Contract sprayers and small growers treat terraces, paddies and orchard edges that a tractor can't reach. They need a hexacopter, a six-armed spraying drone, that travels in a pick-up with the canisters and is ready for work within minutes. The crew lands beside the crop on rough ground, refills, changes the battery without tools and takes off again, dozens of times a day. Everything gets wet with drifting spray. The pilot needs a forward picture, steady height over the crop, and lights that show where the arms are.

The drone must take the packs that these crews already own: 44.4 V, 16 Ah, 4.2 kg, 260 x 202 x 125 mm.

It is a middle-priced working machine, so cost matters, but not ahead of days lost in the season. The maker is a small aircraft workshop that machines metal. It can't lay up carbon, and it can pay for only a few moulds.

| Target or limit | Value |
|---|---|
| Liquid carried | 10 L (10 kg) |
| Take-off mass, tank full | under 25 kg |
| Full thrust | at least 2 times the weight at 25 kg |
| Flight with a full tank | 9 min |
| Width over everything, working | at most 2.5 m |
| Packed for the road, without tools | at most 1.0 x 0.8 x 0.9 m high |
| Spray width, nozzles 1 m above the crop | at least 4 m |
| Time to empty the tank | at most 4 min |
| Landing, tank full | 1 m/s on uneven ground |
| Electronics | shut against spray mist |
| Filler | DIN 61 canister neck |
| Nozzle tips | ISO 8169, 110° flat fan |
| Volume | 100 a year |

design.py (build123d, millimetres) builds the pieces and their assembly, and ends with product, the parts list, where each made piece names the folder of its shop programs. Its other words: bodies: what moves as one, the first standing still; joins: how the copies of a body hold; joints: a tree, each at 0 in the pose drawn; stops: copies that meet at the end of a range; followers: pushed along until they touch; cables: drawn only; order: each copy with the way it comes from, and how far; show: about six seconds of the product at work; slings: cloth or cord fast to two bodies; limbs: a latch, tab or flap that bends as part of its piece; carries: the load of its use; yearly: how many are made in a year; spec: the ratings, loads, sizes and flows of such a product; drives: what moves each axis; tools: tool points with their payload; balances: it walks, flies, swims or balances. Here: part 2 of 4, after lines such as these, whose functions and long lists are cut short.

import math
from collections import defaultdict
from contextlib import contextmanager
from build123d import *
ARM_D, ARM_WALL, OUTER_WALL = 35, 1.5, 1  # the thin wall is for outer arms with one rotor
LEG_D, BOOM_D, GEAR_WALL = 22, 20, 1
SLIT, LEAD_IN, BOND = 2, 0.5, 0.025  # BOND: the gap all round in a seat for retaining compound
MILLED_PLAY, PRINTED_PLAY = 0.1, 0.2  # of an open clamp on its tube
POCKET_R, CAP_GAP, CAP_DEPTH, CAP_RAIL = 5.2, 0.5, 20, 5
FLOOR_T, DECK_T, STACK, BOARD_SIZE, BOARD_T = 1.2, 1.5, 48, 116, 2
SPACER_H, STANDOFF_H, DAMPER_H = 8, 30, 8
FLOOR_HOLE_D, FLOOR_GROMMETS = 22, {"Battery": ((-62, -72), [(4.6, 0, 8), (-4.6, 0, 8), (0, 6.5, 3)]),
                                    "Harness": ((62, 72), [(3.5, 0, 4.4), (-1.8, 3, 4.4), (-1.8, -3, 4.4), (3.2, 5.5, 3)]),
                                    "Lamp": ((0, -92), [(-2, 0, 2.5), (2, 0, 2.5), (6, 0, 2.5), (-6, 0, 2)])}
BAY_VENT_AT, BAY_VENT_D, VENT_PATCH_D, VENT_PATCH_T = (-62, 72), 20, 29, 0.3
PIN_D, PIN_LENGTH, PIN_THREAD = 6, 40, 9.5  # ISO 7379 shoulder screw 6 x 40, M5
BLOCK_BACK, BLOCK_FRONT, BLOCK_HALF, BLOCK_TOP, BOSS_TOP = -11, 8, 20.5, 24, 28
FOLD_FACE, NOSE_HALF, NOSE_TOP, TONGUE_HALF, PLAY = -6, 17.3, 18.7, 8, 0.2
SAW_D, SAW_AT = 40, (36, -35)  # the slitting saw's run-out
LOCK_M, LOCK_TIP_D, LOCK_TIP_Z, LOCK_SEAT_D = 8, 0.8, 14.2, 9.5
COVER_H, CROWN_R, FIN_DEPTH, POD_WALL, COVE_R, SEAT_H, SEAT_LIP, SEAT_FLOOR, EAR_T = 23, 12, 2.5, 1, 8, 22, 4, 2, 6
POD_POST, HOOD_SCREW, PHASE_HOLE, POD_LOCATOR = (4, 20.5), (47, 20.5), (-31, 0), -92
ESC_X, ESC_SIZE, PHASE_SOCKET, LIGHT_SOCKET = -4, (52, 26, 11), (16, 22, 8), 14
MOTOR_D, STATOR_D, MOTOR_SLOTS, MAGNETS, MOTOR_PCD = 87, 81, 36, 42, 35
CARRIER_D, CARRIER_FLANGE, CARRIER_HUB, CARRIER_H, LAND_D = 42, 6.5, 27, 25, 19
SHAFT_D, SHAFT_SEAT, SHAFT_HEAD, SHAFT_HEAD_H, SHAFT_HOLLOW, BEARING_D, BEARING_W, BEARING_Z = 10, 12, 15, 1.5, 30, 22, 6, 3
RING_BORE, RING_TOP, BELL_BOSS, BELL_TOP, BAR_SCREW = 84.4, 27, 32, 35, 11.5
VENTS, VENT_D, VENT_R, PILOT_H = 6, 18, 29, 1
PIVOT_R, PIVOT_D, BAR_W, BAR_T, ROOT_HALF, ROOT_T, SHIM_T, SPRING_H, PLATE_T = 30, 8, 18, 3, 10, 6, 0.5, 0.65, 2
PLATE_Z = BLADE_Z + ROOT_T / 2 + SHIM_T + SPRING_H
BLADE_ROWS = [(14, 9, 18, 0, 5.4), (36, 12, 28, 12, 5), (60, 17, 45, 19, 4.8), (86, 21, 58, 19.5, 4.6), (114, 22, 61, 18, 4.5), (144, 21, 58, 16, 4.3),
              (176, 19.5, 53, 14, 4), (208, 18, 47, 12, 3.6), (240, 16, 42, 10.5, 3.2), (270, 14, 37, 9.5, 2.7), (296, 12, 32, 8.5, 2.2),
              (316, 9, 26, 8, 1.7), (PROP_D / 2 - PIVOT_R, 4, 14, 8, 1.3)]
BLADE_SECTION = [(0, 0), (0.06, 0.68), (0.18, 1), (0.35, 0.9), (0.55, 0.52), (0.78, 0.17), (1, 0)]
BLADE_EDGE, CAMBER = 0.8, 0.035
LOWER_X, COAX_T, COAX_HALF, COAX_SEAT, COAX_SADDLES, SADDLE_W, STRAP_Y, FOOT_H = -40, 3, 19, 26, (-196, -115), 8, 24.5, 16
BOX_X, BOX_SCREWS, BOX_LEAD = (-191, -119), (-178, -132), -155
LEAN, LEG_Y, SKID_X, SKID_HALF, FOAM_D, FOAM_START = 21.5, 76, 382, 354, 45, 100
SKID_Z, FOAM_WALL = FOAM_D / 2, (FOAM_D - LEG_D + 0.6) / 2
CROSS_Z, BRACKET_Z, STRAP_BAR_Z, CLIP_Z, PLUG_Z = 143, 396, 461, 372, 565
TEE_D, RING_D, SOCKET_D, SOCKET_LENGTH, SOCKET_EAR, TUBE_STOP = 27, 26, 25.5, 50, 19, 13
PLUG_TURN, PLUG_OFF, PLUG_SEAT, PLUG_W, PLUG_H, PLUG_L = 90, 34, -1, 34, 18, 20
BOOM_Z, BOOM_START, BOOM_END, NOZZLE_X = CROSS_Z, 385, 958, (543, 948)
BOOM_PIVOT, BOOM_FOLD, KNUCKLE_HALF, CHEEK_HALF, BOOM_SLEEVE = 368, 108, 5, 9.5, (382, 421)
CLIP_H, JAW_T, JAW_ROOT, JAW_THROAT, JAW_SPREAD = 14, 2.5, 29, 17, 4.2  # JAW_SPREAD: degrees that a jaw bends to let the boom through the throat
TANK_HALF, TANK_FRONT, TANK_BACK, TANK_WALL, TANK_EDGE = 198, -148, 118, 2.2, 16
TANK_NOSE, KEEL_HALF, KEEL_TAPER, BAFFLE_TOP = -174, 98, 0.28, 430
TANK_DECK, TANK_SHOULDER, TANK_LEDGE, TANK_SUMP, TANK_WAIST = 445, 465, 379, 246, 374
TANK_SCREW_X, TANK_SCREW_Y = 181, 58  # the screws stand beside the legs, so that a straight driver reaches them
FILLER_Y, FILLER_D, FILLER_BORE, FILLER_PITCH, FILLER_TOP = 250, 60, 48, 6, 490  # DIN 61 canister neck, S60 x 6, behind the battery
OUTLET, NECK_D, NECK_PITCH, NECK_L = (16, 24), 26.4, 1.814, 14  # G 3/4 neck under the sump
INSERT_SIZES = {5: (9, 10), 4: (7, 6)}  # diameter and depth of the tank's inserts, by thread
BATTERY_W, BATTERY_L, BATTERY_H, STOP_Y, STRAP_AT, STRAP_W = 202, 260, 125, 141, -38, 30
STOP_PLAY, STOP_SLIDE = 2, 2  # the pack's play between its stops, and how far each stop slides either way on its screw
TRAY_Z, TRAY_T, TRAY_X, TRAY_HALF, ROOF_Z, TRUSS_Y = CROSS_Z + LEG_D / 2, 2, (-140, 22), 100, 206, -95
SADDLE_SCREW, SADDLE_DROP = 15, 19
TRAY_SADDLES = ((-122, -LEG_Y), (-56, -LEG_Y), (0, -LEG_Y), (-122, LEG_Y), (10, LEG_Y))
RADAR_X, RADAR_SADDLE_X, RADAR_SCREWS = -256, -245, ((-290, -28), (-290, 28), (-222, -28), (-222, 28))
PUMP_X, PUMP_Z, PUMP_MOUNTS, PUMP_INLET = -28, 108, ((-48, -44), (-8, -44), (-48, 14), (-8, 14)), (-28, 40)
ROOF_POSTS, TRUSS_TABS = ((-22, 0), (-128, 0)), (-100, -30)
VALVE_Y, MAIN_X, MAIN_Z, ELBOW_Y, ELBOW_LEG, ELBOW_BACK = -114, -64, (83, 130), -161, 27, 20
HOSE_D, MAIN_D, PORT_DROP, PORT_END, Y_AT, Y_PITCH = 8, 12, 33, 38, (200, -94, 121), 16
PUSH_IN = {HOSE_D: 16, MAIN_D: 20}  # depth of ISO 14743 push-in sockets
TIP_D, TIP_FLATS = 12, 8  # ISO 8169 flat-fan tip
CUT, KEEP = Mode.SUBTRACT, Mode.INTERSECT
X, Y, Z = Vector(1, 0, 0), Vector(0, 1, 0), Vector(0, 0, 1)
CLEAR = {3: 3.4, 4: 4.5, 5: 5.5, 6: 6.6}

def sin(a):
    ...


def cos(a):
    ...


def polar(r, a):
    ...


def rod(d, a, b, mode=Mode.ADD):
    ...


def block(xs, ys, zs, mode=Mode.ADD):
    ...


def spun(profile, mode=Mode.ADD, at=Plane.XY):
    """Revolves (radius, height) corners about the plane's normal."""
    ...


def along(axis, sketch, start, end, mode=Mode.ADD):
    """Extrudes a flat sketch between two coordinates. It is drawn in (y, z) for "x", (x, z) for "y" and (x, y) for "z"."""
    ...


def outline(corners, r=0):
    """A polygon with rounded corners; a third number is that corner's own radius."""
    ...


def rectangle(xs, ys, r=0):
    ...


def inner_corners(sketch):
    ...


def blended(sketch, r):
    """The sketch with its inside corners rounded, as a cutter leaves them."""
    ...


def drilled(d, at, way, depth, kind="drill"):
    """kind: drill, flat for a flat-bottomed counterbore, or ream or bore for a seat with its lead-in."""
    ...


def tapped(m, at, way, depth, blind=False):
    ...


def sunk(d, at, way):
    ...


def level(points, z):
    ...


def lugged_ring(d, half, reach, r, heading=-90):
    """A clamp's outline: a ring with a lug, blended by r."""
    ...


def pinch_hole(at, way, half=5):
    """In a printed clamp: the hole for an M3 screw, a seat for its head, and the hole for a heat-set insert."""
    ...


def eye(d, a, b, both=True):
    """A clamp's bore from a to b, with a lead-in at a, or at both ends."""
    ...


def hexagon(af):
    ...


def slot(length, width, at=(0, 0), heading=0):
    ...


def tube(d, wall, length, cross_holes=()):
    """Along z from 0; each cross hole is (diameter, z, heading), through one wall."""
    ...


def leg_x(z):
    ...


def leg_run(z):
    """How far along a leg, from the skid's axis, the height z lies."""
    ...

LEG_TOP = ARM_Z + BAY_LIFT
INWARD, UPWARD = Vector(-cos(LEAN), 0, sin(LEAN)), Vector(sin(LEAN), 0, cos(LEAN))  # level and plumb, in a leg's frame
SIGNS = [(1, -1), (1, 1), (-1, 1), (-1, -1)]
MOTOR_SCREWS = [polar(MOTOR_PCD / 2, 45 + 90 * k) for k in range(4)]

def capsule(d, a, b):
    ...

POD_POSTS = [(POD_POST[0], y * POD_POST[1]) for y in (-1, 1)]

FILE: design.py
def make_hub_bar():
    """The blades swing on its two posts. It is centred on the shaft's head, and holds that down on the bell."""
    half, posts = BAR_W / 2 - 1, [(-PIVOT_R, 0), (PIVOT_R, 0)]
    with BuildPart() as p:
        along("z", slot(2 * (PIVOT_R + half), 2 * half), BELL_TOP, BELL_TOP + BAR_T)
        with BuildSketch(Plane.XY.offset(BELL_TOP)) as middle:
            Rectangle(2 * (PIVOT_R - ROOT_HALF), 2 * half)
            Circle(BAR_W / 2 + 0.5)
            fillet(inner_corners(middle.sketch_local), 5.2)
            with Locations(*posts):
                Circle(PIVOT_D / 2)
        extrude(amount=PLATE_Z - BELL_TOP)
        drilled(SHAFT_HEAD, (0, 0, BELL_TOP), Z, SHAFT_HEAD_H + 0.1, "bore")
        drilled(13, (0, 0, PLATE_Z), -Z, PLATE_Z - BELL_TOP)
        tapped(5, level(posts, PLATE_Z), -Z, PLATE_Z - BELL_TOP)
        drilled(CLEAR[4], [(x, 0, PLATE_Z) for x in (-BAR_SCREW, BAR_SCREW)], -Z, PLATE_Z - BELL_TOP)
    return p.part


def make_blade_plate():
    with BuildPart() as p:
        with BuildSketch():
            SlotOverall(2 * PIVOT_R + BAR_W + 2, BAR_W + 2)
            Circle(4, mode=CUT)
            with Locations((-BAR_SCREW, 0), (BAR_SCREW, 0)):
                Circle(CLEAR[4] / 2, mode=CUT)
            with Locations((-PIVOT_R, 0), (PIVOT_R, 0)):
                Circle(2.65, mode=CUT)
        extrude(amount=PLATE_T)
    return p.part


def blade_line(row, hand, side):
    """A spline from the leading to the trailing edge: the upper face (side 1), the lower (-1) or the mean line (0)."""
    x, lead, chord, pitch, thick = row
    points = []
    for u, share in BLADE_SECTION:
        full = share if pitch else sin(180 * u)
        y = lead - chord * u
        rise = y * sin(pitch) + (4 * CAMBER * chord * u * (1 - u) if pitch else 0)
        points.append(Vector(x, hand * y * cos(pitch), rise + side * (BLADE_EDGE + (thick - BLADE_EDGE) * full) / 2))
    return Edge.make_spline(points, parameters=[0, 0.1, 0.23, 0.4, 0.58, 0.79, 1])


def blade(hand):
    """About its pivot, along +x."""
    with BuildPart() as p:
        sections = []
        for row in BLADE_ROWS:
            top, under = blade_line(row, hand, 1), blade_line(row, hand, -1)
            sections.append(Wire([top, Edge.make_line(top @ 1, under @ 1), under.reversed(), Edge.make_line(under @ 0, top @ 0)]))
        add(Solid.make_loft(sections))
        with BuildSketch(Plane.XY.offset(-ROOT_T / 2)):
            Circle(ROOT_HALF - 0.5)
            add(outline([(0, 0.5 - ROOT_HALF), (5, -ROOT_HALF), (15, -ROOT_HALF), (15, ROOT_HALF), (5, ROOT_HALF), (0, ROOT_HALF - 0.5)]))
            Circle(PIVOT_D / 2 + 0.125, mode=CUT)
        extrude(amount=ROOT_T)
    return p.part


def make_blade_ccw():
    return blade(1)


def make_blade_cw():
    return blade(-1)


# ---------------------------------------------------------------- lower motors of the side arms

COAX_Z = -COVER_H - COAX_T


def make_coax_bracket():
    """Two saddles clamp the tube, and two bosses enter the pod's cover and take its screws"""
    prong = COAX_SEAT - POD_POST[1] - 0.5
    with BuildPart() as p:
        with BuildSketch(Plane.XY.offset(COAX_Z)) as plan:
            add(rectangle((COAX_SADDLES[0], LOWER_X), (-COAX_HALF, COAX_HALF)))
            with Locations((LOWER_X, 0)):
                Circle(COAX_SEAT)
            for x, y in POD_POSTS:
                add(slot(x - LOWER_X + 2 * prong, 2 * prong, ((x + LOWER_X) / 2, y)))
            for x in COAX_SADDLES:
                add(rectangle((x - SADDLE_W / 2, x + SADDLE_W / 2), (-STRAP_Y - 4, STRAP_Y + 4)))
            fillet(inner_corners(plan.sketch_local), 3.2)
            add(rectangle((LOWER_X - 65, LOWER_X - 28), (-11, 11), 6.2), mode=CUT)
            add(rectangle((BOX_LEAD - 18, BOX_LEAD + 18), (-13, 13), 6.2), mode=CUT)
            with Locations((LOWER_X, 0)):
                Circle(10, mode=CUT)
        extrude(amount=COAX_T)
        for x in COAX_SADDLES:
            block((x - SADDLE_W / 2, x + SADDLE_W / 2), (-STRAP_Y - 4, STRAP_Y + 4), (-COVER_H, -CAP_GAP))
            rod(ARM_D, (x - SADDLE_W, 0, 0), (x + SADDLE_W, 0, 0), CUT)
            for y in (-STRAP_Y, STRAP_Y):
                tapped(3, (x, y, -CAP_GAP), -Z, 8, blind=True)
        for at in POD_POSTS:
            rod(7, (*at, -COVER_H), (*at, FIN_DEPTH - COVER_H))
        drilled(CLEAR[3], level(POD_POSTS, FIN_DEPTH - COVER_H), -Z, FIN_DEPTH + COAX_T)
        drilled(CLEAR[3], [(x, 0, -COVER_H) for x in BOX_SCREWS], -Z, COAX_T)
        motor = [(LOWER_X + x, y, -COVER_H) for x, y in MOTOR_SCREWS]
        drilled(CLEAR[4], motor, -Z, COAX_T)
        sunk(9.1, motor, -Z)
    return p.part


def make_coax_strap():
    with BuildPart() as p:
        with BuildSketch() as s:
            Circle(ARM_D / 2 + 2)
            Rectangle(2 * STRAP_Y + 8, 7)
            fillet(inner_corners(s.sketch_local), 2.2)
            add(rectangle((-40, 40), (0, 40)), mode=KEEP)
            Circle(ARM_D / 2, mode=CUT)
        extrude(amount=SADDLE_W)
        for x in (-STRAP_Y, STRAP_Y):
            drilled(CLEAR[3], (x, 3.5, SADDLE_W / 2), -Y, 3.5)
    return p.part


FOOT_RIM, FOOT_SEAT = CARRIER_D / 2 + 1.5, CARRIER_D / 2 + 0.05
FOOT_SECTION = [(14, 0), (21, 0), (21, FOOT_H - 5), (MOTOR_D / 2 - 1, FOOT_H - 1.5), (MOTOR_D / 2 - 1, FOOT_H), (FOOT_RIM, FOOT_H), (FOOT_RIM, FOOT_H + PILOT_H),
                (FOOT_SEAT + 0.3, FOOT_H + PILOT_H), (FOOT_SEAT, FOOT_H + PILOT_H - 0.3), (FOOT_SEAT, FOOT_H), (14, FOOT_H)]


def make_motor_foot():
    """A vented base for the lower motor, from the bracket (z = 0) to the carrier, which its rim centres."""
    with BuildPart() as p:
        spun(FOOT_SECTION)
        with BuildSketch():
            with PolarLocations(32, 18):
                SlotOverall(16, 6.4)
            with PolarLocations(11, 4):
                Circle(8)
        extrude(amount=FOOT_H, mode=CUT)
        drilled(CLEAR[4], level(MOTOR_SCREWS, FOOT_H), -Z, FOOT_H)
    return p.part


# ---------------------------------------------------------------- landing gear; a leg's frame has z up the leg and x outward

SOCKET_HEAD, RING_SCREW, RING_LUG = 8, 17, 20.5
BRACKET_SCREW_Z, BRACKET_PAD, CROSS_STOP = -3, 14.5, 19
LEG_L, CROSS_L = leg_run(LEG_TOP) - SOCKET_HEAD - TUBE_STOP, 2 * (leg_x(CROSS_Z) - CROSS_STOP)
SOCKET_SAW = (-28, -36)  # where the slitting saw stops
CROSS_TEE_SCREWS = [INWARD * 22 - UPWARD * 17, INWARD * 43 - UPWARD * 16]
SKID_TEE_SCREWS = [Vector(0, y, 17.5) for y in (-17.5, 17.5)]
MOUNT_H, TEE_FOOT, PRINTED_BORE, MILLED_BORE = 20, 14, LEG_D + PRINTED_PLAY, LEG_D + MILLED_PLAY
BOOM_RING_RUN = leg_run(CROSS_Z) - TEE_FOOT - MOUNT_H / 2  # the mount butts under the cross tee
BOOM_AXIS = Rot(0, LEAN, 0) * Pos(-leg_x(SKID_Z + BOOM_RING_RUN * cos(LEAN)), 0, BOOM_Z - SKID_Z - BOOM_RING_RUN * cos(LEAN))


def on_boom(x, y=0, z=0):
    """A point on a boom, in the frame of its mount."""
    return (BOOM_AXIS * Pos(x, y, z)).position


def make_leg():
    return tube(LEG_D, GEAR_WALL, LEG_L, [(3.1, leg_run(BRACKET_Z) + BRACKET_SCREW_Z - TUBE_STOP, 90)])


def make_skid():
    return tube(LEG_D, GEAR_WALL, 2 * SKID_HALF)


def make_cross_tube():
    return tube(LEG_D, GEAR_WALL, CROSS_L)


def make_boom():
    return tube(BOOM_D, GEAR_WALL, BOOM_END - BOOM_START)


def make_skid_sleeve():
    return tube(FOAM_D, FOAM_WALL, SKID_HALF - FOAM_START)


def ring_screw(z, way):
    """The screw of a milled leg clamp whose lug points along way times x."""
    drilled(CLEAR[3], (way * RING_SCREW, 5, z), -Y, 5)
    tapped(3, (way * RING_SCREW, 0, z), -Y, 6.5)


def make_leg_socket():
    """The origin is where the leg's axis meets the hub."""
    half, back, top = SOCKET_D / 2, SOCKET_D / 2 + 0.2, sin(LEAN) / cos(LEAN)
    with BuildPart() as p:
        along("z", lugged_ring(SOCKET_D, 5, RING_LUG, 6.2, 180), -SOCKET_LENGTH, -SOCKET_HEAD)
        along("y", outline([(-back, -SOCKET_LENGTH + 11, 5.2), (-30, -SOCKET_LENGTH + 11), (-30, -SOCKET_HEAD), (-back, -SOCKET_HEAD)]), -15, 15, CUT)
        along("y", outline([(-back, -SOCKET_HEAD), (half, -SOCKET_HEAD), (half, -half * top), (-back, back * top)]), -half, half)
        ear = [INWARD * a - UPWARD * b for a, b in ((5, 0), (-5, 0), (-5, 4), (5, 4))]
        along("y", outline([(v.X, v.Z) for v in ear]), -SOCKET_EAR - 5, SOCKET_EAR + 5)
        drilled(MILLED_BORE, (0, 0, -SOCKET_LENGTH), Z, SOCKET_LENGTH - SOCKET_HEAD, "bore")
        drilled(18, (0, 0, -SOCKET_HEAD), Z, SOCKET_HEAD + 5)
        along("y", slot(SAW_D + 30, SAW_D, (SOCKET_SAW[0], SOCKET_SAW[1] - 15), 90), -SLIT / 2, SLIT / 2, CUT)
        drilled(6.2, (-RING_SCREW, 9, 5.5 - SOCKET_LENGTH), -Y, 4, "flat")
        ring_screw(5.5 - SOCKET_LENGTH, -1)
        drilled(CLEAR[4], [(0, y, 0) for y in (-SOCKET_EAR, SOCKET_EAR)], -UPWARD, 4)
    return p.part


def make_skid_tee():
    with BuildPart() as p:
        rod(TEE_D + 1, (0, -23, 0), (0, 23, 0))
        rod(TEE_D, (0, 0, 0), (0, 0, 42))
        along("x", outline([(-23, 0), (23, 0), (23, 22, 5), (0, 34), (-23, 22, 5)]), -5, 5)
        eye(PRINTED_BORE, (0, -23, 0), (0, 23, 0))
        eye(PRINTED_BORE, (0, 0, 42), (0, 0, TUBE_STOP), both=False)
        block((-SLIT / 2, SLIT / 2), (-23, 23), (0, 42), CUT)
        for at in SKID_TEE_SCREWS:
            pinch_hole(at, X)
    return p.part


def make_cross_tee():
    with BuildPart() as p:
        rod(TEE_D, (0, 0, -TEE_FOOT), (0, 0, 28))
        rod(TEE_D - 0.6, (0, 0, 0), INWARD * 49)
        web = [Vector(0, 0, -TEE_FOOT), Vector(-23, 0, -TEE_FOOT), INWARD * 49 - UPWARD * 21, INWARD * 49]
        along("y", outline([(v.X, v.Z) for v in web] + [(0, 0)]), -5, 5)
        block((-60, 60), (-20, 20), (-TEE_FOOT, -30), CUT)
        eye(PRINTED_BORE, (0, 0, -TEE_FOOT), (0, 0, 28))
        eye(PRINTED_BORE, INWARD * 49, INWARD * CROSS_STOP, both=False)
        block((-70, 0), (-SLIT / 2, SLIT / 2), (-TEE_FOOT, 40), CUT)
        for at in CROSS_TEE_SCREWS:
            pinch_hole(at, Y)
    return p.part


def printed_ring(height, lug=-X):
    along("z", lugged_ring(TEE_D + 1, 5, RING_LUG + 3, 2, math.degrees(math.atan2(lug.Y, lug.X))), -height / 2, height / 2)


def printed_bore(height, lug=-X, head=Y):
    """lug: the way that the slit runs; head: the side of the screw's head."""
    eye(PRINTED_BORE, Z * -height / 2, Z * height / 2)
    a, b = head * -SLIT / 2 - Z * height / 2, head * SLIT / 2 + Z * height / 2 + lug * 30
    block(*zip(a, b), CUT)
    pinch_hole(lug * (RING_SCREW + 2), head)


BOOM_SCREW, STOP_END = (BOOM_SLEEVE[1] - 6, 0, 14.5), BOOM_SLEEVE[0] + 10


def boom_mount(hand):
    """A fork for the boom's knuckle, with a floor that the open boom rests on. The ring's lug points to the nose."""
    under, pivot = -BOOM_D / 2 - 2.5, on_boom(BOOM_PIVOT)
    with BuildPart() as p:
        printed_ring(MOUNT_H, Y * -hand)
        floor = [on_boom(x, 0, z) for x, z in ((STOP_END, under - 4), (STOP_END, under), (BOOM_PIVOT + 10, under), (BOOM_PIVOT + 10, 0))]
        with BuildSketch(mode=Mode.PRIVATE) as side:
            add(outline([(8, -MOUNT_H / 2), (14.5, -MOUNT_H / 2), *((v.X, v.Z) for v in floor), (pivot.X - 8.5, pivot.Z + 5), (14.5, MOUNT_H / 2), (8, MOUNT_H / 2)]))
            with Locations((pivot.X, pivot.Z)):
                Circle(9.9)
        along("y", side.sketch, -CHEEK_HALF, CHEEK_HALF)
        gap = [on_boom(x, 0, z) for x, z in ((BOOM_PIVOT - 11, under + 2), (STOP_END, under + 2), (STOP_END, 20), (BOOM_PIVOT - 11, 20))]
        along("y", outline([(v.X, v.Z) for v in gap], 2), -KNUCKLE_HALF - PLAY, KNUCKLE_HALF + PLAY, CUT)
        rod(4.2, pivot - Y * CHEEK_HALF, pivot + Y * CHEEK_HALF, CUT)
        printed_bore(MOUNT_H, Y * -hand, X)
    return p.part


def make_boom_mount():
    return boom_mount(1)


def make_left_boom_mount():
    return boom_mount(-1)


def make_boom_socket():
    """In the boom's frame: a tongue for the mount's fork, and a slit sleeve for the tube."""
    (start, end), r = BOOM_SLEEVE, BOOM_D / 2 + 2.5
    with BuildPart() as p:
        rod(2 * r, (start, 0, 0), (end, 0, 0))
        along("y", slot(start - BOOM_PIVOT + 20, 18, ((BOOM_PIVOT + start) / 2 + 1, 0)), -KNUCKLE_HALF, KNUCKLE_HALF)
        block((start, STOP_END), (-KNUCKLE_HALF, KNUCKLE_HALF), (-r, 0))
        along("y", rectangle((end - 12, end), (0, BOOM_SCREW[2] + 4), 2), -5, 5)
        eye(BOOM_D + PRINTED_PLAY, (end, 0, 0), (BOOM_START, 0, 0), both=False)
        block((BOOM_START + 8, end), (-SLIT / 2, SLIT / 2), (0, 20), CUT)
        rod(4.2, (BOOM_PIVOT, -KNUCKLE_HALF, 0), (BOOM_PIVOT, KNUCKLE_HALF, 0), CUT)
        pinch_hole(BOOM_SCREW, Y)
    return p.part


INSERT_PROUD, TAB_T = 0.5, 7
TAB_DROP = BRACKET_Z - TANK_LEDGE - INSERT_PROUD
TAB_SCREW = INWARD * (leg_x(BRACKET_Z) - TANK_SCREW_X) - UPWARD * (TAB_DROP - TAB_T)
TAB_SKEW, TAB_LENGTH = math.degrees(math.atan2(LEG_Y - TANK_SCREW_Y, -TAB_SCREW.X)), math.hypot(TAB_SCREW.X, LEG_Y - TANK_SCREW_Y)


def tank_bracket(hand):
    """The tab leans away from the side of the pad, whose screw enters a hole in the leg and sets the height and heading."""
    heading = 180 + hand * TAB_SKEW
    with BuildPart() as p:
        with BuildSketch(mode=Mode.PRIVATE) as plan:
            Circle(RING_D / 2)
            add(rectangle((0, RING_LUG), (-5, 5)))
            add(slot(TAB_LENGTH + 15, 13, polar(TAB_LENGTH / 2 + 1, heading), heading))
            add(rectangle((-3, 3), (0, hand * BRACKET_PAD)))
        with BuildSketch(Plane.XY.offset(-12)):
            add(blended(plan.sketch, 3.2))
            add(slot(15, 7, polar(TAB_LENGTH - 16, heading), heading), mode=CUT)
            add(rectangle((0, 30), (-SLIT / 2, SLIT / 2)), mode=CUT)
        extrude(amount=30)
        tab = [INWARD * a - UPWARD * b for a, b in ((30, TAB_DROP - TAB_T), (70, TAB_DROP - TAB_T), (70, TAB_DROP), (15, TAB_DROP))]
        along("y", outline([(25, 5), (-16, 5), (tab[0].X, tab[0].Z, 6), *((v.X, v.Z) for v in tab[1:]), (tab[3].X + 2.5, -11), (25, -11)]), -30, 30, KEEP)
        drilled(MILLED_BORE, (0, 0, -11), Z, 16, "bore")
        ring_screw(BRACKET_SCREW_Z, 1)
        tapped(3, (0, hand * BRACKET_PAD, BRACKET_SCREW_Z), Y * -hand, 4)
        drilled(6.5, TAB_SCREW - Y * hand * (LEG_Y - TANK_SCREW_Y), -UPWARD, TAB_T)  # wide, for the tank's scatter
    return p.part


def make_tank_bracket():
    return tank_bracket(1)


def make_mirrored_tank_bracket():
    return tank_bracket(-1)


BAR_X, BAR_HOLE = SLIT / 2 + 2, 18


def make_strap_bar():
    """It spans both legs of one side, and is the outer jaw of both its clamps; the battery strap loops round it."""
    with BuildPart() as p:
        with BuildSketch(Plane.XY.offset(-6)):
            add(rectangle((BAR_X - 2, BAR_X + 2), (-LEG_Y, LEG_Y)))
            for side in (-1, 1):
                with Locations((0, side * LEG_Y)):
                    add(lugged_ring(RING_D, 5, RING_LUG, 3.2, -90 * side))
            add(rectangle((-SLIT / 2, SLIT / 2), (-LEG_Y, LEG_Y)), mode=CUT)
        extrude(amount=12)
        drilled(MILLED_BORE, [(0, y, -6) for y in (-LEG_Y, LEG_Y)], Z, 12, "bore")
        for side in (-1, 1):
            drilled(CLEAR[3], (5, side * (LEG_Y - RING_SCREW), 0), -X, 5)
            tapped(3, (0, side * (LEG_Y - RING_SCREW), 0), -X, 6.5)
            drilled(3, (5, side * BAR_HOLE, 0), -X, 4)
    return p.part


BOOM_SPLAY = sin(90 + LEAN - BOOM_FOLD) / cos(90 + LEAN - BOOM_FOLD)
CLIP_SEAT = on_boom(BOOM_PIVOT).X + (leg_run(CLIP_Z) - BOOM_RING_RUN - on_boom(BOOM_PIVOT).Z) * BOOM_SPLAY


def make_boom_clip():
    """Two sprung jaws take the folded boom, and let it go at about 12 N; its own weight keeps it in as well."""
    r = BOOM_D / 2 + PRINTED_PLAY / 2
    throat = CLIP_SEAT + math.sqrt(r * r - (JAW_THROAT / 2) ** 2)
    with BuildPart() as p:
        printed_ring(CLIP_H)
        with BuildSketch(Plane.XY.offset(-CLIP_H / 2)):
            jaw = [(0, r + JAW_T), (throat + 7, r + JAW_T, 0.5), (throat + 7, JAW_THROAT / 2 + 2.8), (throat, JAW_THROAT / 2)]
            add(outline(jaw + [(x, -y, *rest) for x, y, *rest in jaw[::-1]]))
            for side in (-1, 1):
                add(rectangle((JAW_ROOT, CLIP_SEAT), (side * r, side * (r - 3)), 1.2), mode=CUT)
            add(rectangle((17, CLIP_SEAT - r - 3), (5 - r, r - 5), 2), mode=CUT)
        extrude(amount=CLIP_H)
        rod(2 * r, *((CLIP_SEAT + z * BOOM_SPLAY, 0, z) for z in (-CLIP_H, CLIP_H)), CUT)
        printed_bore(CLIP_H)
    return p.part


def make_plug_holder():
    half = PLUG_W / 2 + 0.2
    with BuildPart() as p:
        printed_ring(14)
        along("z", rectangle((8, PLUG_OFF + half + 2.5), (2 - PLUG_L, 13), 4), -4.5, PLUG_SEAT + 3)
        block((PLUG_OFF - half, PLUG_OFF + half), (2 - PLUG_L, 13), (PLUG_SEAT, PLUG_SEAT + 4), CUT)
        printed_bore(14)
    return p.part


# ---------------------------------------------------------------- tank


def rounded_hull(planes, r):
    """The convex solid behind (point, outward normal) planes, with all edges rounded."""
    core = Solid.make_box(1200, 1200, 1200, Plane((-600, -600, -300)))
    for at, normal in planes:
        normal = Vector(normal).normalized()
        core = core.split(Plane(Vector(at) - normal * TANK_EDGE, z_dir=normal), Keep.BOTTOM)
    return core.offset_3d([], r)


def rounded_block(xs, ys, zs, r):
    with BuildPart() as p:
        block(xs, ys, zs)
        fillet(p.edges(), r)
    return p.part


# Inserts: thread, mouth, and the way that they face. The M5 take the brackets and the battery's stops; the M4 are spare.
TANK_MOUNTS = [(sx * TANK_SCREW_X, sy * TANK_SCREW_Y, TANK_LEDGE) for sx, sy in SIGNS]
NOSE_FOOT, CHIN = 334, Vector(0, -1, -1).normalized()
SPARE_INSERTS = [((24, -160, TANK_DECK), Z), ((46, -160, TANK_DECK), Z), ((130, -LEG_Y, TANK_SHOULDER), Z), ((130, LEG_Y, TANK_SHOULDER), Z),
                 *(((62, TANK_NOSE, z), -Y) for z in (404, 348)), *(((62, TANK_NOSE + d, NOSE_FOOT - d), CHIN) for d in (16, 46))]
TANK_INSERTS = ([(5, Vector(at), Z) for at in TANK_MOUNTS + [(0, y, TANK_DECK) for y in (-STOP_Y, STOP_Y)]]
                + [(4, Vector(side * x, y, z), way) for (x, y, z), way in SPARE_INSERTS for side in (-1, 1)])
GRIP_X, GRIP_Z = 132, (352, 408)


def tank_skin(inset):
    """The tank's solid, or the room in it: 10.5 litres up to the filler, with air left in the shoulders.
    The belly drains forward into a keel, which runs from the nose to the sump. Two hollows rise from below as baffles"""
    belly = [((0, TANK_FRONT, 0), -Y), ((0, TANK_BACK, 0), Y), ((0, 0, TANK_SHOULDER), Z), ((0, TANK_FRONT, 308), (0, 0.2, -1)), ((0, TANK_FRONT, 430), (0, -35, 46))]
    keel = [((0, TANK_NOSE, 0), -Y), ((0, 60, 0), Y), ((0, 0, TANK_DECK + 6), Z), ((0, 0, TANK_SUMP), -Z), ((0, TANK_NOSE, NOSE_FOOT), CHIN), ((0, -110, 272), (0, -0.25, -1))]
    spout = [((0, 70, 0), -Y), ((0, FILLER_Y + 52, 0), Y), ((0, 0, TANK_DECK + 6), Z), ((0, FILLER_Y + 52, 412), (0, 0.1, -1))]
    for s in (-1, 1):
        belly += [((s * TANK_HALF, 0, 0), (s, 0, 0)), ((s * TANK_HALF, 0, 352), (s * 106, 0, -160)), ((s * TANK_HALF, 0, 392), (s * 73, 0, 46)),
                  ((s * TANK_HALF, -114, 0), (s * 34, -40, 0))]
        keel += [((s * KEEL_HALF, TANK_FRONT, 0), (s, KEEL_TAPER, 0)), ((s * KEEL_HALF, 0, 392), (s, 0, 0.4))]
        spout += [((s * 52, 0, 0), (s, 0, 0))]
    bay_half = BATTERY_W / 2 + 1.5 + inset
    bay = rounded_block((-bay_half, bay_half), (-220, STOP_Y + 21 + inset), (TANK_DECK - inset, 520), 6 + inset)
    ledge = rounded_block((TANK_SCREW_X - 20 - inset, 260), (-LEG_Y - 16 - inset, LEG_Y + 16 + inset), (TANK_LEDGE - inset, 520), 10 + inset)
    baffle = rounded_hull([((KEEL_HALF + 16, TANK_FRONT, 0), (-1, -KEEL_TAPER, 0)), ((142, 0, 0), X), ((0, -44, 0), -Y), ((0, 90, 0), Y),
                           ((0, 0, BAFFLE_TOP), Z), ((0, 0, 260), -Z)], TANK_EDGE + inset)
    grip = capsule(36 + 2 * inset, *(Vector(GRIP_X, TANK_FRONT - 13, z) for z in GRIP_Z))
    with BuildPart() as p:
        add(rounded_hull(belly, TANK_EDGE - inset))
        for planes in (keel, spout):
            add(rounded_hull(planes, TANK_EDGE - inset))
            fillet(p.edges(Select.NEW), 5 + inset)
        for recess in (*([r, r.mirror(Plane.YZ)] for r in (ledge, baffle, grip)), bay):
            add(recess, mode=CUT)
            fillet(p.edges(Select.NEW), 6 - inset)
        for d, root, end in ((FILLER_D, (0, FILLER_Y, TANK_DECK - 20), FILLER_TOP - inset), (NECK_D, (*OUTLET, TANK_SUMP + 10), TANK_SUMP - NECK_L + inset)):
            rod(d - 2 * inset, root, (*root[:2], end))
            fillet(p.edges(Select.NEW), 2 + inset)
            fillet(p.faces().sort_by_distance((*root[:2], end))[0].edges(), 2.5 - inset)
        for m, at, way in TANK_INSERTS:
            r, depth, corner = INSERT_SIZES[m][0] / 2 + inset, INSERT_SIZES[m][1] + inset, 0.5 + 0.6 * inset
            spun([(0, 1), (r, 1), (r, corner - depth), (r - corner, -depth), (0, -depth)], CUT, Plane(at, z_dir=way))
    return p.part


def make_tank():
    with BuildPart() as p:
        add(tank_skin(0))
        add(tank_skin(TANK_WALL), mode=CUT)
        drilled(FILLER_BORE, (0, FILLER_Y, FILLER_TOP), -Z, TANK_WALL + 1.5)
        drilled(14, (*OUTLET, TANK_SUMP - NECK_L), Z, TANK_WALL + 1.5)
    return p.part


def make_battery_stop():
    with BuildPart() as p:
        face = STOP_Y - (BATTERY_L + STOP_PLAY) / 2
        along("z", outline([(-20, face), (-17, -10), (17, -10), (20, face)], 2), 0, 19)
        along("z", outline([(-15, face - 2.8), (-13, -7), (13, -7), (15, face - 2.8)], 2), 5, 19, CUT)
        along("z", slot(CLEAR[5] + 2 * STOP_SLIDE, CLEAR[5], heading=90), 0, 5, CUT)
    return p.part

# ---------------------------------------------------------------- trays


def make_saddle():
    """Round a cross tube along z; y is up."""
    top = LEG_D / 2 - CAP_GAP
    with BuildPart() as p:
        with BuildSketch(Plane.XY.offset(-5)):
            add(outline([(-18.5, top), (-18.5, -1, 4), (-6, -SADDLE_DROP, 3), (6, -SADDLE_DROP, 3), (18.5, -1, 4), (18.5, top)]))
            with Locations((0, LEG_D / 2)):
                SlotCenterToCenter(LEG_D, LEG_D, rotation=90, mode=CUT)
        extrude(amount=10)
        for x in (-SADDLE_SCREW, SADDLE_SCREW):
            tapped(3, (x, top, 0), -Y, 7, blind=True)
        tapped(5, (0, -SADDLE_DROP, 0), Y, SADDLE_DROP - LEG_D / 2 + 0.5)
    return p.part


def plate_holes(points, d):
    drilled(d, level(points, TRAY_T), -Z, TRAY_T)


def saddle_screws(saddles):
    return [(x, y + s * SADDLE_SCREW) for x, y in saddles for s in (-1, 1)]


def tab_slots():
    for x in TRUSS_TABS:
        along("z", slot(18.4, TRAY_T + 0.2, (x, TRUSS_Y)), 0, TRAY_T, CUT)


def make_tray():
    with BuildPart() as p:
        along("z", rectangle(TRAY_X, (-TRAY_HALF, TRAY_HALF), 6), 0, TRAY_T)
        along("z", rectangle((-114, -66), (-52, 56), 8), 0, TRAY_T, CUT)
        rod(22, (*PUMP_INLET, 0), (*PUMP_INLET, TRAY_T), CUT)
        tab_slots()
        plate_holes(saddle_screws(TRAY_SADDLES) + list(ROOF_POSTS), CLEAR[3])
        plate_holes(PUMP_MOUNTS, 7)
    return p.part


def make_tray_roof():
    x0, x1, y0 = TRAY_X[0], 10, TRUSS_Y - 4
    with BuildPart() as p:
        along("z", outline([(x0, y0), (x1, y0), (x1, -80), (-14, -62), (-14, 8), (-42, 8), (-50, -42), (-100, -42), (-114, 8), (x0, 8)], 4), 0, TRAY_T)
        tab_slots()
        plate_holes(ROOF_POSTS, CLEAR[3])
    return p.part


TRUSS_H = ROOF_Z - TRAY_Z - TRAY_T


def make_truss():
    with BuildPart() as p:
        with BuildSketch():
            add(rectangle((TRAY_X[0] + 2, 8), (0, TRUSS_H)))
            for x in TRUSS_TABS:
                add(rectangle((x - 8, x + 8), (-TRAY_T, TRUSS_H + TRAY_T)))
                with Locations((x, TRUSS_H / 2)), GridLocations(18.2, TRUSS_H, 2, 2):
                    Circle(1.1, mode=CUT)
            top = TRUSS_H - 6
            for corners in ([(-130, 6), (-82, 6), (-130, top - 4)], [(-122, top), (-70, 4), (-70, top)], [(-60, 4), (-8, top), (-60, top)], [(-48, 6), (0, 6), (0, top - 4)]):
                add(outline(corners, 2.5), mode=CUT)
        extrude(amount=TRAY_T)
        plate_holes([(x, y) for x in (TRAY_X[0] + 6, 4) for y in (4, TRUSS_H - 4)], 2.5)
    return p.part


RADAR_SADDLES = ((RADAR_SADDLE_X, -LEG_Y), (RADAR_SADDLE_X, LEG_Y))


def make_radar_plate():
    side = [(-4, 98), (22, 98), (22, 62), (40, 46), (40, 18), (34, 10)]
    with BuildPart() as p:
        corners = side + [(x, -y) for x, y in side[::-1]] + [(-4, -62), (-24, -58), (-42, -46), (-42, -18), (-36, -10), (-36, 10), (-42, 18), (-42, 46), (-24, 58), (-4, 62)]
        along("z", outline([(RADAR_X + x, y) for x, y in corners], 3), 0, TRAY_T)
        along("z", rectangle((RADAR_X - 22, RADAR_X + 22), (-30, 36), 14), 0, TRAY_T, CUT)
        plate_holes(saddle_screws(RADAR_SADDLES) + list(RADAR_SCREWS), CLEAR[3])
    return p.part


# ---------------------------------------------------------------- bought parts


def make_screw(kind, m, length):
    head = {"Cap": {3: (5.5, 3), 4: (7, 4), 5: (8.5, 5)}, "Button": {3: (5.7, 1.65), 4: (7.6, 2.2), 5: (9.5, 2.75), 6: (10.5, 3.3)},
            "Sunk": {4: (9, 2.48)}, "Tapping": {2.2: (4.2, 1.83), 2.9: (5.5, 2.41)}}
    (d, h), r = head[kind][m], m / 2
    top = {"Cap": [(r, 0), (d / 2, 0), (d / 2, 0.9 * h), (0.45 * d, h), (0, h)], "Sunk": [(r, -h), (d / 2, 0), (0, 0)]}.get(
        kind, [(r, 0), (d / 2, 0), (d / 2, 0.15 * h), (0.45 * d, 0.4 * h), (0.2 * d, h), (0, h)])
    with BuildPart() as p:
        spun([(0, -length), (0.77 * r, -length), (r, 0.12 * m - length), *top])
        if kind != "Tapping":
            crown = 0 if kind == "Sunk" else h
            along("z", hexagon((0.8 if kind == "Cap" else 0.62) * m), crown - 0.55 * h, crown, CUT)
    return p.part


def make_nut(m, af, height):
    with BuildPart() as p:
        along("z", hexagon(af), 0, height)
        rod(m, (0, 0, 0), (0, 0, height), CUT)
    return p.part


def make_insert():
    with BuildPart() as p:
        spun([(1.5, 0), (2, 0), (2, -4), (1.5, -4)])
    return p.part


def make_ring(bore, d, height):
    return tube(d, (d - bore) / 2, height)


def make_disc_spring(bore, d, t, height):
    """As fitted."""
    with BuildPart() as p:
        spun([(bore / 2, 0), (d / 2, height - t), (d / 2, height), (bore / 2, t)])
    return p.part


def make_fold_pin():
    with BuildPart() as p:
        r, tip = PIN_D / 2 - 0.01, -PIN_LENGTH - PIN_THREAD
        spun([(0, tip), (1.9, tip), (2.5, tip + 0.6), (2.5, -PIN_LENGTH), (r - 0.3, -PIN_LENGTH), (r, 0.3 - PIN_LENGTH), (r, 0), (5, 0), (5, 4), (4.5, 4.5), (0, 4.5)])
        along("z", hexagon(3), 2, 4.5, CUT)
    return p.part


def make_brake_screw():
    """Its nylon tip bears on the lock's thread."""
    length = -BLOCK_BACK - LOCK_M / 2
    with BuildPart() as p:
        spun([(0, -length), (1, -length), (1, 1 - length), (2, 1.5 - length), (2, 0), (0, 0)])
        along("z", hexagon(2), -2.5, 0, CUT)
    return p.part


def make_dowel(d, length):
    with BuildPart() as p:
        rod(d, (0, 0, 0), (0, 0, length))
        chamfer(p.edges().filter_by(GeomType.CIRCLE), 0.1 * d)
    return p.part


def make_motor_controller():
    """Sockets: power and signal behind, the motor's phases on top, the position light at the side."""
    (length, width, height), (long, wide, high) = ESC_SIZE, PHASE_SOCKET
    with BuildPart() as p:
        add(make_case(*ESC_SIZE))
        along("x", slot(wide, high, (0, height + high / 2 - 1)), length / 2 - long, length / 2)
        for j in (-1, 0, 1):
            rod(3.6, (length / 2, 5 * j, height + high / 2 - 1), (length / 2 - 1, 5 * j, height + high / 2 - 1), CUT)
        block((-length / 2, 1 - length / 2), (-8, 8), (3, 10), CUT)
        block((LIGHT_SOCKET - ESC_X - 3, LIGHT_SOCKET - ESC_X + 3), (width / 2 - 1, width / 2), (3.5, 7.5), CUT)
    return p.part


def make_stator():
    with BuildPart() as p:
        spun([(CARRIER_HUB / 2, CARRIER_FLANGE), (16, CARRIER_FLANGE), (16, 12.5), (27, 12.5), (27, 10), (30, 10), (30, 18), (27, 18), (27, 15.5), (16, 15.5), (16, 20), (CARRIER_HUB / 2, 20)])
        with PolarLocations(34, MOTOR_SLOTS), Locations((0, 0, 14)):
            Box(9, 4.4, 14)
        with PolarLocations(STATOR_D / 2 - 1.2, MOTOR_SLOTS), Locations((0, 0, 14)):
            Box(2.2, 5.6, 8)
    return p.part


def make_magnet_ring():
    with BuildPart() as p:
        spun([(RING_BORE / 2, 1.5), (MOTOR_D / 2, 1.5), (MOTOR_D / 2, RING_TOP), (RING_BORE / 2, RING_TOP)])
        with PolarLocations(RING_BORE / 2 - 0.5, MAGNETS), Locations((0, 0, 14)):
            Box(1.6, 5, 9)
    return p.part


def make_case(length, width, height, r=3):
    with BuildPart() as p:
        along("z", rectangle((-length / 2, length / 2), (-width / 2, width / 2), r), 0, height)
    return p.part


def make_box_case():
    with BuildPart() as p:
        block(BOX_X, (-18, 18), (COAX_Z, COAX_Z - 9))
        for x in BOX_SCREWS:
            rod(3, (x, 0, COAX_Z), (x, 0, COAX_Z - 6), CUT)
    return p.part


def make_box_fins():
    with BuildPart() as p:
        block(BOX_X, (-18, 18), (COAX_Z - 9, COAX_Z - 25))
        with Locations((sum(BOX_X) / 2, 0, COAX_Z - 25)), GridLocations(8, 1, 8, 1):
            Box(3.5, 36, 7, mode=CUT)
    return p.part


def make_pillar(af, height, stud):
    """M3: tapped from the top, and with a stud below, or else tapped through."""
    with BuildPart() as p:
        along("z", hexagon(af), 0, height)
        rod(3, (0, 0, height), (0, 0, height - 7 if stud else 0), CUT)
        if stud:
            rod(3, (0, 0, 0), (0, 0, -stud))
    return p.part


def make_damper():
    with BuildPart() as p:
        spun([(0, -6), (1.5, -6), (1.5, 0), (4, 0), (3.2, DAMPER_H / 2), (4, DAMPER_H), (1.5, DAMPER_H), (1.5, 3), (0, 3)])
    return p.part


def make_grommet(bore, waist, d, grip, below, above):
    with BuildPart() as p:
        spun([(bore / 2, -below), (d / 2, -below), (d / 2, 0), (waist / 2, 0), (waist / 2, grip), (d / 2, grip), (d / 2, grip + above - 1), (d / 2 - 1, grip + above), (bore / 2, grip + above)])
    return p.part


def make_floor_grommet(name):
    with BuildPart() as p:
        add(make_grommet(1, FLOOR_HOLE_D, FLOOR_HOLE_D + 5, FLOOR_T, 2, 2))
        rod(2, (0, 0, -2), (0, 0, FLOOR_T + 2))
        for x, y, d in FLOOR_GROMMETS[name][1]:
            rod(d, (x, y, -2), (x, y, FLOOR_T + 2), CUT)
    return p.part


def make_vent_patch():
    with BuildPart() as p:
        with BuildSketch():
            Circle(VENT_PATCH_D / 2)
        extrude(amount=VENT_PATCH_T)
    return p.part


def make_mount_sleeve():
    """The pump's screw is tight on it, and its flange is wider than the hole in the tray."""
    with BuildPart() as p:
        spun([(1.6, -4), (2.1, -4), (2.1, TRAY_T + 2), (4.75, TRAY_T + 2), (4.75, TRAY_T + 3), (1.6, TRAY_T + 3)])
    return p.part


def make_tube_grommet():
    """As it lies in the underside of an arm tube along x."""
    with BuildPart() as p:
        for d, outside, inside in ((15.5, ARM_D + 2.4, ARM_D), (13, ARM_D, ARM_D - 2 * ARM_WALL), (15.5, ARM_D - 2 * ARM_WALL, ARM_D - 2 * ARM_WALL - 2.4)):
            with BuildPart():
                rod(outside, (-10, 0, 0), (10, 0, 0))
                rod(inside, (-10, 0, 0), (10, 0, 0), CUT)
                spun([(5, 0), (d / 2, 0), (d / 2, -ARM_D), (5, -ARM_D)], KEEP)
    return p.part


def make_antenna():
    with BuildPart() as p:
        spun([(0, 0), (12, 0), (12, 3), (3, 5), (3, 66), (26, 68), (26, 78), (20, 82), (0, 82)])
    return p.part


def make_spot():
    with BuildPart() as p:
        spun([(0, -22), (11.5, -22), (11.5, -3), (10, -3), (10, 1), (8, 2), (0, 2.5)])
    return p.part


def make_camera():
    with BuildPart() as p:
        spun([(0, -26), (13, -26), (13, -3), (11.5, -3), (11.5, 8), (8, 9), (8, 14), (5.5, 14), (4.5, 12.5), (0, 13.5)])
    return p.part


def make_battery_case():
    w, l = BATTERY_W / 2, BATTERY_L / 2
    with BuildPart() as p:
        along("y", rectangle((-w, w), (0, BATTERY_H), 6), 16 - l, l)
        for side in (-1, 1):
            for z in (14, 19, 24, BATTERY_H - 24, BATTERY_H - 19, BATTERY_H - 14):
                block((side * w, side * (w - 0.8)), (16 - l, l - 36), (z - 1, z + 1), CUT)
            block((side * w, side * (w - 4)), (l - 30, l - 12), (78, 104), CUT)
        block((-w, w), (l - 38, l - 36), (BATTERY_H - 1, BATTERY_H), CUT)
    return p.part


def make_battery_end():
    w, l = BATTERY_W / 2, BATTERY_L / 2
    with BuildSketch() as cells:
        with Locations((0, BATTERY_H / 2)):
            Rectangle(BATTERY_W - 10, BATTERY_H - 10)
            with GridLocations(33, 1, 5, 1):
                Rectangle(2, BATTERY_H, mode=CUT)
            with GridLocations(1, 33, 1, 3):
                Rectangle(BATTERY_W, 2, mode=CUT)
            with GridLocations(66, 1, 2, 1):
                Rectangle(160, 2, rotation=45, mode=CUT)
                Rectangle(160, 2, rotation=-45, mode=CUT)
            with GridLocations(BATTERY_W - 28, BATTERY_H - 28, 2, 2):
                Rectangle(28, 28, mode=CUT)
    with BuildPart() as p:
        along("y", rectangle((-w, w), (0, BATTERY_H), 6), -l, 16 - l)
        along("y", cells.sketch, -l, 4 - l, CUT)
    return p.part


def make_battery_strap():
    def on_bar(side, x, z):
        at = Vector(leg_x(STRAP_BAR_Z), 0, STRAP_BAR_Z) + Vector(cos(LEAN), 0, sin(LEAN)) * (BAR_X + x) + Vector(-sin(LEAN), 0, cos(LEAN)) * z
        return side * at.X, at.Z

    top, w = TANK_DECK + BATTERY_H, BATTERY_W / 2
    with BuildPart() as p:
        band = [on_bar(-1, -3.2, 7), (-w + 0.5, top, 3), (w - 0.5, top, 3), on_bar(1, -3.2, 7), on_bar(1, -0.6, 7), (w + 0.3, top + 1.5, 4), (-w - 0.3, top + 1.5, 4), on_bar(-1, -0.6, 7)]
        along("y", outline(band), -STRAP_W / 2, STRAP_W / 2)
        for side in (-1, 1):
            for grow, mode in ((1.5, Mode.ADD), (0, CUT)):
                along("y", outline([on_bar(side, sx * (2 + grow), sz * (6 + grow)) for sx, sz in SIGNS]), -STRAP_W / 2, STRAP_W / 2, mode)
    return p.part


def make_tank_insert(m):
    (d, depth), top = INSERT_SIZES[m], INSERT_PROUD * (m == 5)
    with BuildPart() as p:
        spun([(0, -depth), (d / 2 - 0.5, -depth), (d / 2, 0.5 - depth), (d / 2, top), (m / 2, top), (m / 2, 1.2 - depth), (0, 1.2 - depth)])
    return p.part


SEAL_FREE, SEAL_FITTED, OUTLET_SEAL_D, CAP_THREAD = 2, 1.6, 24, 18  # the flat seals of filler and outlet are drawn free


def make_filler_cap():
    """About the neck's mouth."""
    r = FILLER_D / 2
    with BuildPart() as p:
        spun([(r, -CAP_THREAD), (r + 3.5, -CAP_THREAD), (r + 3.5, 2), (r + 2, 4), (8, 4), (8, 9), (0, 9), (0, SEAL_FITTED), (r, SEAL_FITTED)])
        with PolarLocations(r + 6.5, 16), Locations((0, 0, -7)):
            Cylinder(4.5, 30, mode=CUT)
    return p.part


OUTLET_WAY = Vector(-0.8, 0.15, -0.58).normalized()
OUTLET_KNEE = Vector(*OUTLET, TANK_SUMP - 30)


def make_tank_outlet():
    """About its knee. Its union nut draws a strainer and a flat seal against the tank's neck."""
    seat, top = TANK_SUMP - NECK_L - SEAL_FITTED - OUTLET_KNEE.Z, TANK_SUMP - 3 - OUTLET_KNEE.Z
    with BuildPart() as p:
        Sphere(9.5)
        rod(18, (0, 0, 0), (0, 0, seat))
        along("z", hexagon(32), seat - 3, top)
        rod(18, (0, 0, 0), OUTLET_WAY * ELBOW_LEG)
        rod(NECK_D, (0, 0, seat + SEAL_FITTED), (0, 0, top), CUT)
        rod(OUTLET_SEAL_D + 0.2, (0, 0, seat), (0, 0, top), CUT)
        rod(9, (0, 0, -2), (0, 0, seat), CUT)
        rod(9, (0, 0, 0), OUTLET_WAY * ELBOW_LEG, CUT)
        rod(MAIN_D, OUTLET_WAY * (ELBOW_LEG - PUSH_IN[MAIN_D]), OUTLET_WAY * ELBOW_LEG, CUT)
    return p.part


def make_pump():
    """About the shaft, which lies along y; 123 long."""
    inlet, outlet, foot = PUMP_INLET[1], Vector(MAIN_X - PUMP_X, 0, MAIN_Z[0] - PUMP_Z), TRAY_Z - 4 - PUMP_Z
    with BuildPart() as p:
        rod(44, (0, -54, 0), (0, 5, 0))
        rod(48, (0, 5, 0), (0, 30, 0))
        along("y", rectangle((-25, 25), (-25, 25), 7), 30, 69)
        block((-26, 26), (-50, 20), (foot - 5, foot))
        block((-8, 8), (-50, 20), (18, foot))
        rod(18, (0, inlet, 0), (0, inlet, foot - 4))
        rod(19, outlet + Y * 30, outlet + Y * 66)
        rod(16, (0, 58, 0), outlet + Y * 58)
        rod(9, (0, inlet, -4), (0, inlet, foot), CUT)
        rod(MAIN_D, (0, inlet, foot - 4 - PUSH_IN[MAIN_D]), (0, inlet, foot), CUT)
        rod(24, (0, inlet - 5, 0), (0, 63, 0), CUT)
        rod(8, (0, 58, 0), outlet * 1.05 + Y * 58, CUT)
        rod(9, outlet + Y * 30, outlet + Y * 62, CUT)
        rod(MAIN_D, outlet + Y * 30, outlet + Y * (30 + PUSH_IN[MAIN_D]), CUT)
        rod(37, (0, -46, 0), (0, -2, 0), CUT)
        rod(6.02, (0, -51, 0), (0, 24, 0), CUT)
        for x, y in PUMP_MOUNTS:
            rod(3, (x - PUMP_X, y, foot), (x - PUMP_X, y, foot - 5), CUT)
    return p.part


def make_pump_rotor():
    with BuildPart() as p:
        rod(36, (0, -45.8, 0), (0, -2.2, 0))
        rod(6, (0, -50.95, 0), (0, 23.95, 0))
    return p.part


VALVE_PORTS = [Vector(20, VALVE_Y + 5, 116), Vector(-84, VALVE_Y + 5, 128)]
VALVE_SADDLE, VALVE_GLAND = TRAY_SADDLES[1], Vector(-4, VALVE_Y - 12, 120)


def make_valve():
    inlet, seat = Vector(MAIN_X, ELBOW_Y + ELBOW_BACK, MAIN_Z[1]), CROSS_Z - SADDLE_DROP
    with BuildPart() as p:
        along("x", rectangle((VALVE_Y - 12, VALVE_Y + 12), (108, 143), 4), -76, 14)
        for x in (-44, -22):
            along("x", rectangle((VALVE_Y - 15, VALVE_Y + 12), (104, 146), 3), x - 4, x + 4)
        rod(24, (8, VALVE_Y - 6, 140), (24, VALVE_Y - 6, 140))
        rod(40, (24, VALVE_Y - 7, 148), (64, VALVE_Y - 7, 148))
        rod(19, inlet, inlet + Y * 18)
        block((VALVE_SADDLE[0] - 7, VALVE_SADDLE[0] + 7), (VALVE_Y, VALVE_SADDLE[1] + 7), (seat - 4, seat))
        rod(CLEAR[5], (*VALVE_SADDLE, seat), (*VALVE_SADDLE, seat - 4), CUT)
        for port, way in zip(VALVE_PORTS, (X, -X)):
            rod(13, port, port - way * 10)
            rod(HOSE_D, port, port - way * PUSH_IN[HOSE_D], CUT)
            rod(5.5, port, port - way * 60, CUT)
        block((-66, -28), (VALVE_Y - 5, VALVE_Y + 8), (113, 135), CUT)
        rod(9, inlet, inlet + Y * 26, CUT)
        rod(MAIN_D, inlet, inlet + Y * PUSH_IN[MAIN_D], CUT)
    return p.part


def make_gland():
    with BuildPart() as p:
        along("z", hexagon(16), 0, 4)
        rod(13, (0, 0, 4), (0, 0, 7))
        along("z", hexagon(15), 7, 14)
        spun([(0, 14), (7, 14), (4.5, 18), (0, 18)])
        rod(4.2, (0, 0, 0), (0, 0, 18), CUT)
    return p.part


def push_socket(mouth, way, hose):
    """The collet and bore of a push-in fitting; way points out of it."""
    spun([(hose / 2, -1.5), (hose / 2 + 3.8, -1.5), (hose / 2 + 3.8, 0), (hose / 2, 0)], at=Plane(mouth, z_dir=way))
    rod(hose, mouth, mouth - way * PUSH_IN[hose], CUT)


def make_elbow():
    """A socket along y, and along z a stem that plugs into the next socket."""
    stem = ELBOW_BACK + PUSH_IN[MAIN_D]
    with BuildPart() as p:
        Sphere(9.3, rotation=(0, 90, 20))
        rod(18, (0, 0, 0), Y * (ELBOW_LEG - 1))
        spun([(0, 0), (8.5, 0), (8.5, 12), (MAIN_D / 2, 13), (MAIN_D / 2, stem), (0, stem)])
        rod(8.5, Z * -4, Z * stem, CUT)
        rod(9, Y * -4, Y * ELBOW_LEG, CUT)
        push_socket(Y * ELBOW_LEG, Y, MAIN_D)
    return p.part


def make_y_fitting():
    with BuildPart() as p:
        rod(14, (0, 0, 0), (27, 0, 0))
        along("x", slot(Y_PITCH + 13, 13, heading=90), -8, 4)
        for z in (-Y_PITCH / 2, Y_PITCH / 2):
            rod(14, (-27, 0, z), (-4, 0, z))
        along("x", slot(Y_PITCH + 6, 6, heading=90), -6, 1, CUT)
        for mouth, way in ((Vector(28, 0, 0), X), (Vector(-28, 0, Y_PITCH / 2), -X), (Vector(-28, 0, -Y_PITCH / 2), -X)):
            rod(5.5, mouth, mouth - way * 28, CUT)
            push_socket(mouth, way, HOSE_D)
    return p.part


def make_nozzle_clamp():
    with BuildPart() as p:
        along("x", outline([(-22, -5), (-22, 6), (-9, 15), (9, 15), (16, 8), (16, -8), (8, -SADDLE_DROP), (-8, -SADDLE_DROP), (-14, -7)], 2), -9, 9)
        block((-4, 4), (-8, 8), (15, 18))
        rod(BOOM_D, (-9, 0, 0), (9, 0, 0), CUT)
        block((-9, 9), (-22, 0), (-0.5, 1), CUT)
        rod(5, (0, 0, -SADDLE_DROP), (0, 0, -12), CUT)
        rod(CLEAR[3], (0, -17.5, 0), (0, -17.5, 12), CUT)
        rod(6.4, (0, -17.5, 5), (0, -17.5, 14), CUT)
        rod(3, (0, -17.5, 0), (0, -17.5, -8), CUT)
    return p.part


def make_nozzle_body():
    """About the boom's axis, with the anti-drip diaphragm on its slanted branch."""
    branch = Plane((0, 0, -50), x_dir=Y, z_dir=(-cos(35), 0, -sin(35)))
    with BuildPart() as p:
        spun([(0, -12.5), (2.5, -12.5), (2.5, -SADDLE_DROP), (7, -SADDLE_DROP), (7, -42), (9.5, -47), (9.5, -96), (0, -96)])
        block((-3, 3), (-13.5, 13.5), (-90, -93))  # the bayonet's lugs
        rod(13, (-20, 0, -PORT_DROP), (20, 0, -PORT_DROP))
        spun([(0, 0), (8.5, 0), (8.5, 32), (15, 32), (15, 47), (8, 48), (8, 60), (0, 60)], at=branch)
        with Locations(branch.offset(40)), PolarLocations(15, 8):
            Box(4, 4, 13)
        rod(5.5, (-20, 0, -PORT_DROP), (20, 0, -PORT_DROP), CUT)
        for side in (-1, 1):
            rod(10, (side * 13, 0, -PORT_DROP), (side * 20, 0, -PORT_DROP), CUT)
        rod(5, (0, 0, -PORT_DROP), (0, 0, -96), CUT)
    return p.part


def make_nozzle_cap():
    """A quarter-turn bayonet cap. Its lugs and the flats in its seat hold the fan along the boom."""
    with BuildPart() as p:
        spun([(9.6, -86), (15.5, -86), (15.5, -99), (12, -104), (11, -116), (0, -116), (0, -98), (9.6, -98)])
        for side in (-1, 1):
            block((-1.5, 1.5), (side * 10, side * 19), (-98.5, -113))
        block((-3.1, 3.1), (-16, 16), (-89.8, -93), CUT)
        along("z", tip_section(0.1), -116, -98, CUT)
    return p.part


def tip_section(play):
    with BuildSketch() as s:
        Circle((TIP_D + play) / 2)
        Rectangle(2 * TIP_D, TIP_FLATS + play, mode=KEEP)
    return s.sketch


def make_nozzle_tip():
    """The slot, and with it the fan, lies along x."""
    with BuildPart() as p:
        rod(15, (0, 0, -96), (0, 0, -98))
        along("z", tip_section(0), -130, -98)
        spun([(0, -96), (2.5, -96), (2.5, -122), (0.6, -124), (0.6, -130), (0, -130)], CUT)
        along("x", outline([(0, -126), (1.8, -131), (-1.8, -131)]), -7, 7, CUT)
    return p.part


def make_nipple():
    with BuildPart() as p:
        along("x", hexagon(13), 20, 32)
        rod(10, (14, 0, 0), (PORT_END - 1, 0, 0))
        rod(5.5, (14, 0, 0), (PORT_END, 0, 0), CUT)
        push_socket(X * PORT_END, X, HOSE_D)
    return p.part


def make_stopper(d, length, shank, depth):
    with BuildPart() as p:
        spun([(0, 0), (d / 2, 0), (d / 2, length - 1), (d / 2 - 1, length), (0, length)])
        rod(shank, (0, 0, 0), (0, 0, -depth))
    return p.part


def hose(d, start, out, via, end, into):
    """From the mouth of one fitting to that of the next, pushed home in each."""
    start, end, depth = Vector(start), Vector(end), PUSH_IN[d]
    with BuildLine() as path:
        Line(start - out * depth, start + out * 2)
        Spline(start + out * 2, *via, end - into * 2, tangents=(out, into))
        Line(end - into * 2, end + into * depth)
    section, radii = Plane(start - out * depth, z_dir=out), (d / 2, d / 2 - (1.25 if d == HOSE_D else 1.5))
    walls = [Shell.sweep(Wire.make_circle(r, section), path.wire()) for r in radii]
    mouths = [Face(Wire.make_circle(radii[0], at), [Wire.make_circle(radii[1], at)]) for at in (section, Plane(end + into * depth, z_dir=into))]
    with BuildPart() as p:
        add(Solid(Shell([*walls[0].faces(), *walls[1].faces(), *mouths])))
    return p.part


PORT_Z, HOSE_TIES = BOOM_Z - PORT_DROP, ((272, -96, 113), (478, -82, BOOM_Z - 35.5))


def make_end_hose():
    return tube(HOSE_D, 1.25, NOZZLE_X[1] - NOZZLE_X[0] - 2 * PORT_END + 2 * PUSH_IN[HOSE_D])


def make_boom_hose(side):
    via = [(side * x, y, z) for x, y, z in (HOSE_TIES[0], (326, -99, 72), (378, -99, 66), (428, -92, 88), HOSE_TIES[1])]
    return hose(HOSE_D, (side * (Y_AT[0] + 28), *Y_AT[1:]), X * side, via, (side * (NOZZLE_X[0] - PORT_END), -LEG_Y, PORT_Z), X * side)


def make_feed_hose(side):
    return hose(HOSE_D, VALVE_PORTS[side < 0], X * side, [], (side * (Y_AT[0] - 28), Y_AT[1], Y_AT[2] + Y_PITCH / 2), X * side)


def make_middle_hose(side):
    return hose(HOSE_D, (side * PORT_END, -LEG_Y, CROSS_Z - PORT_DROP), X * side, [], (side * (Y_AT[0] - 28), Y_AT[1], Y_AT[2] - Y_PITCH / 2), X * side)


def make_suction_hose():
    return hose(MAIN_D, OUTLET_KNEE + OUTLET_WAY * ELBOW_LEG, OUTLET_WAY, [], (*PUMP_INLET, TRAY_Z - 8), -Z)


def make_pump_hose():
    return tube(MAIN_D, 1.5, 30 - ELBOW_Y - ELBOW_LEG + 2 * PUSH_IN[MAIN_D])


def make_tie(d, other, apart):
    """A cable tie round a tube and what runs beside it, along +x."""
    with BuildPart() as p:
        for grow, mode in ((1, Mode.ADD), (0, CUT)):
            a, b = d / 2 + grow, other / 2 + grow
            turn = math.degrees(math.acos((a - b) / apart))
            with BuildSketch(Plane.XY.offset(-2)):
                Circle(a)
                with Locations((apart, 0)):
                    Circle(b)
                add(outline([polar(a, -turn), (apart + b * cos(turn), -b * sin(turn)), (apart + b * cos(turn), b * sin(turn)), polar(a, turn)]))
            extrude(amount=4, mode=mode)
        block((-d / 2 - 4.5, -d / 2 - 0.5), (-2.5, 2.5), (-2.5, 2.5))
    return p.part


SPRAY_PLUG_AT, SPRAY_PLUG_OFF, SPRAY_PLUG_TURN = 492, 30, 33
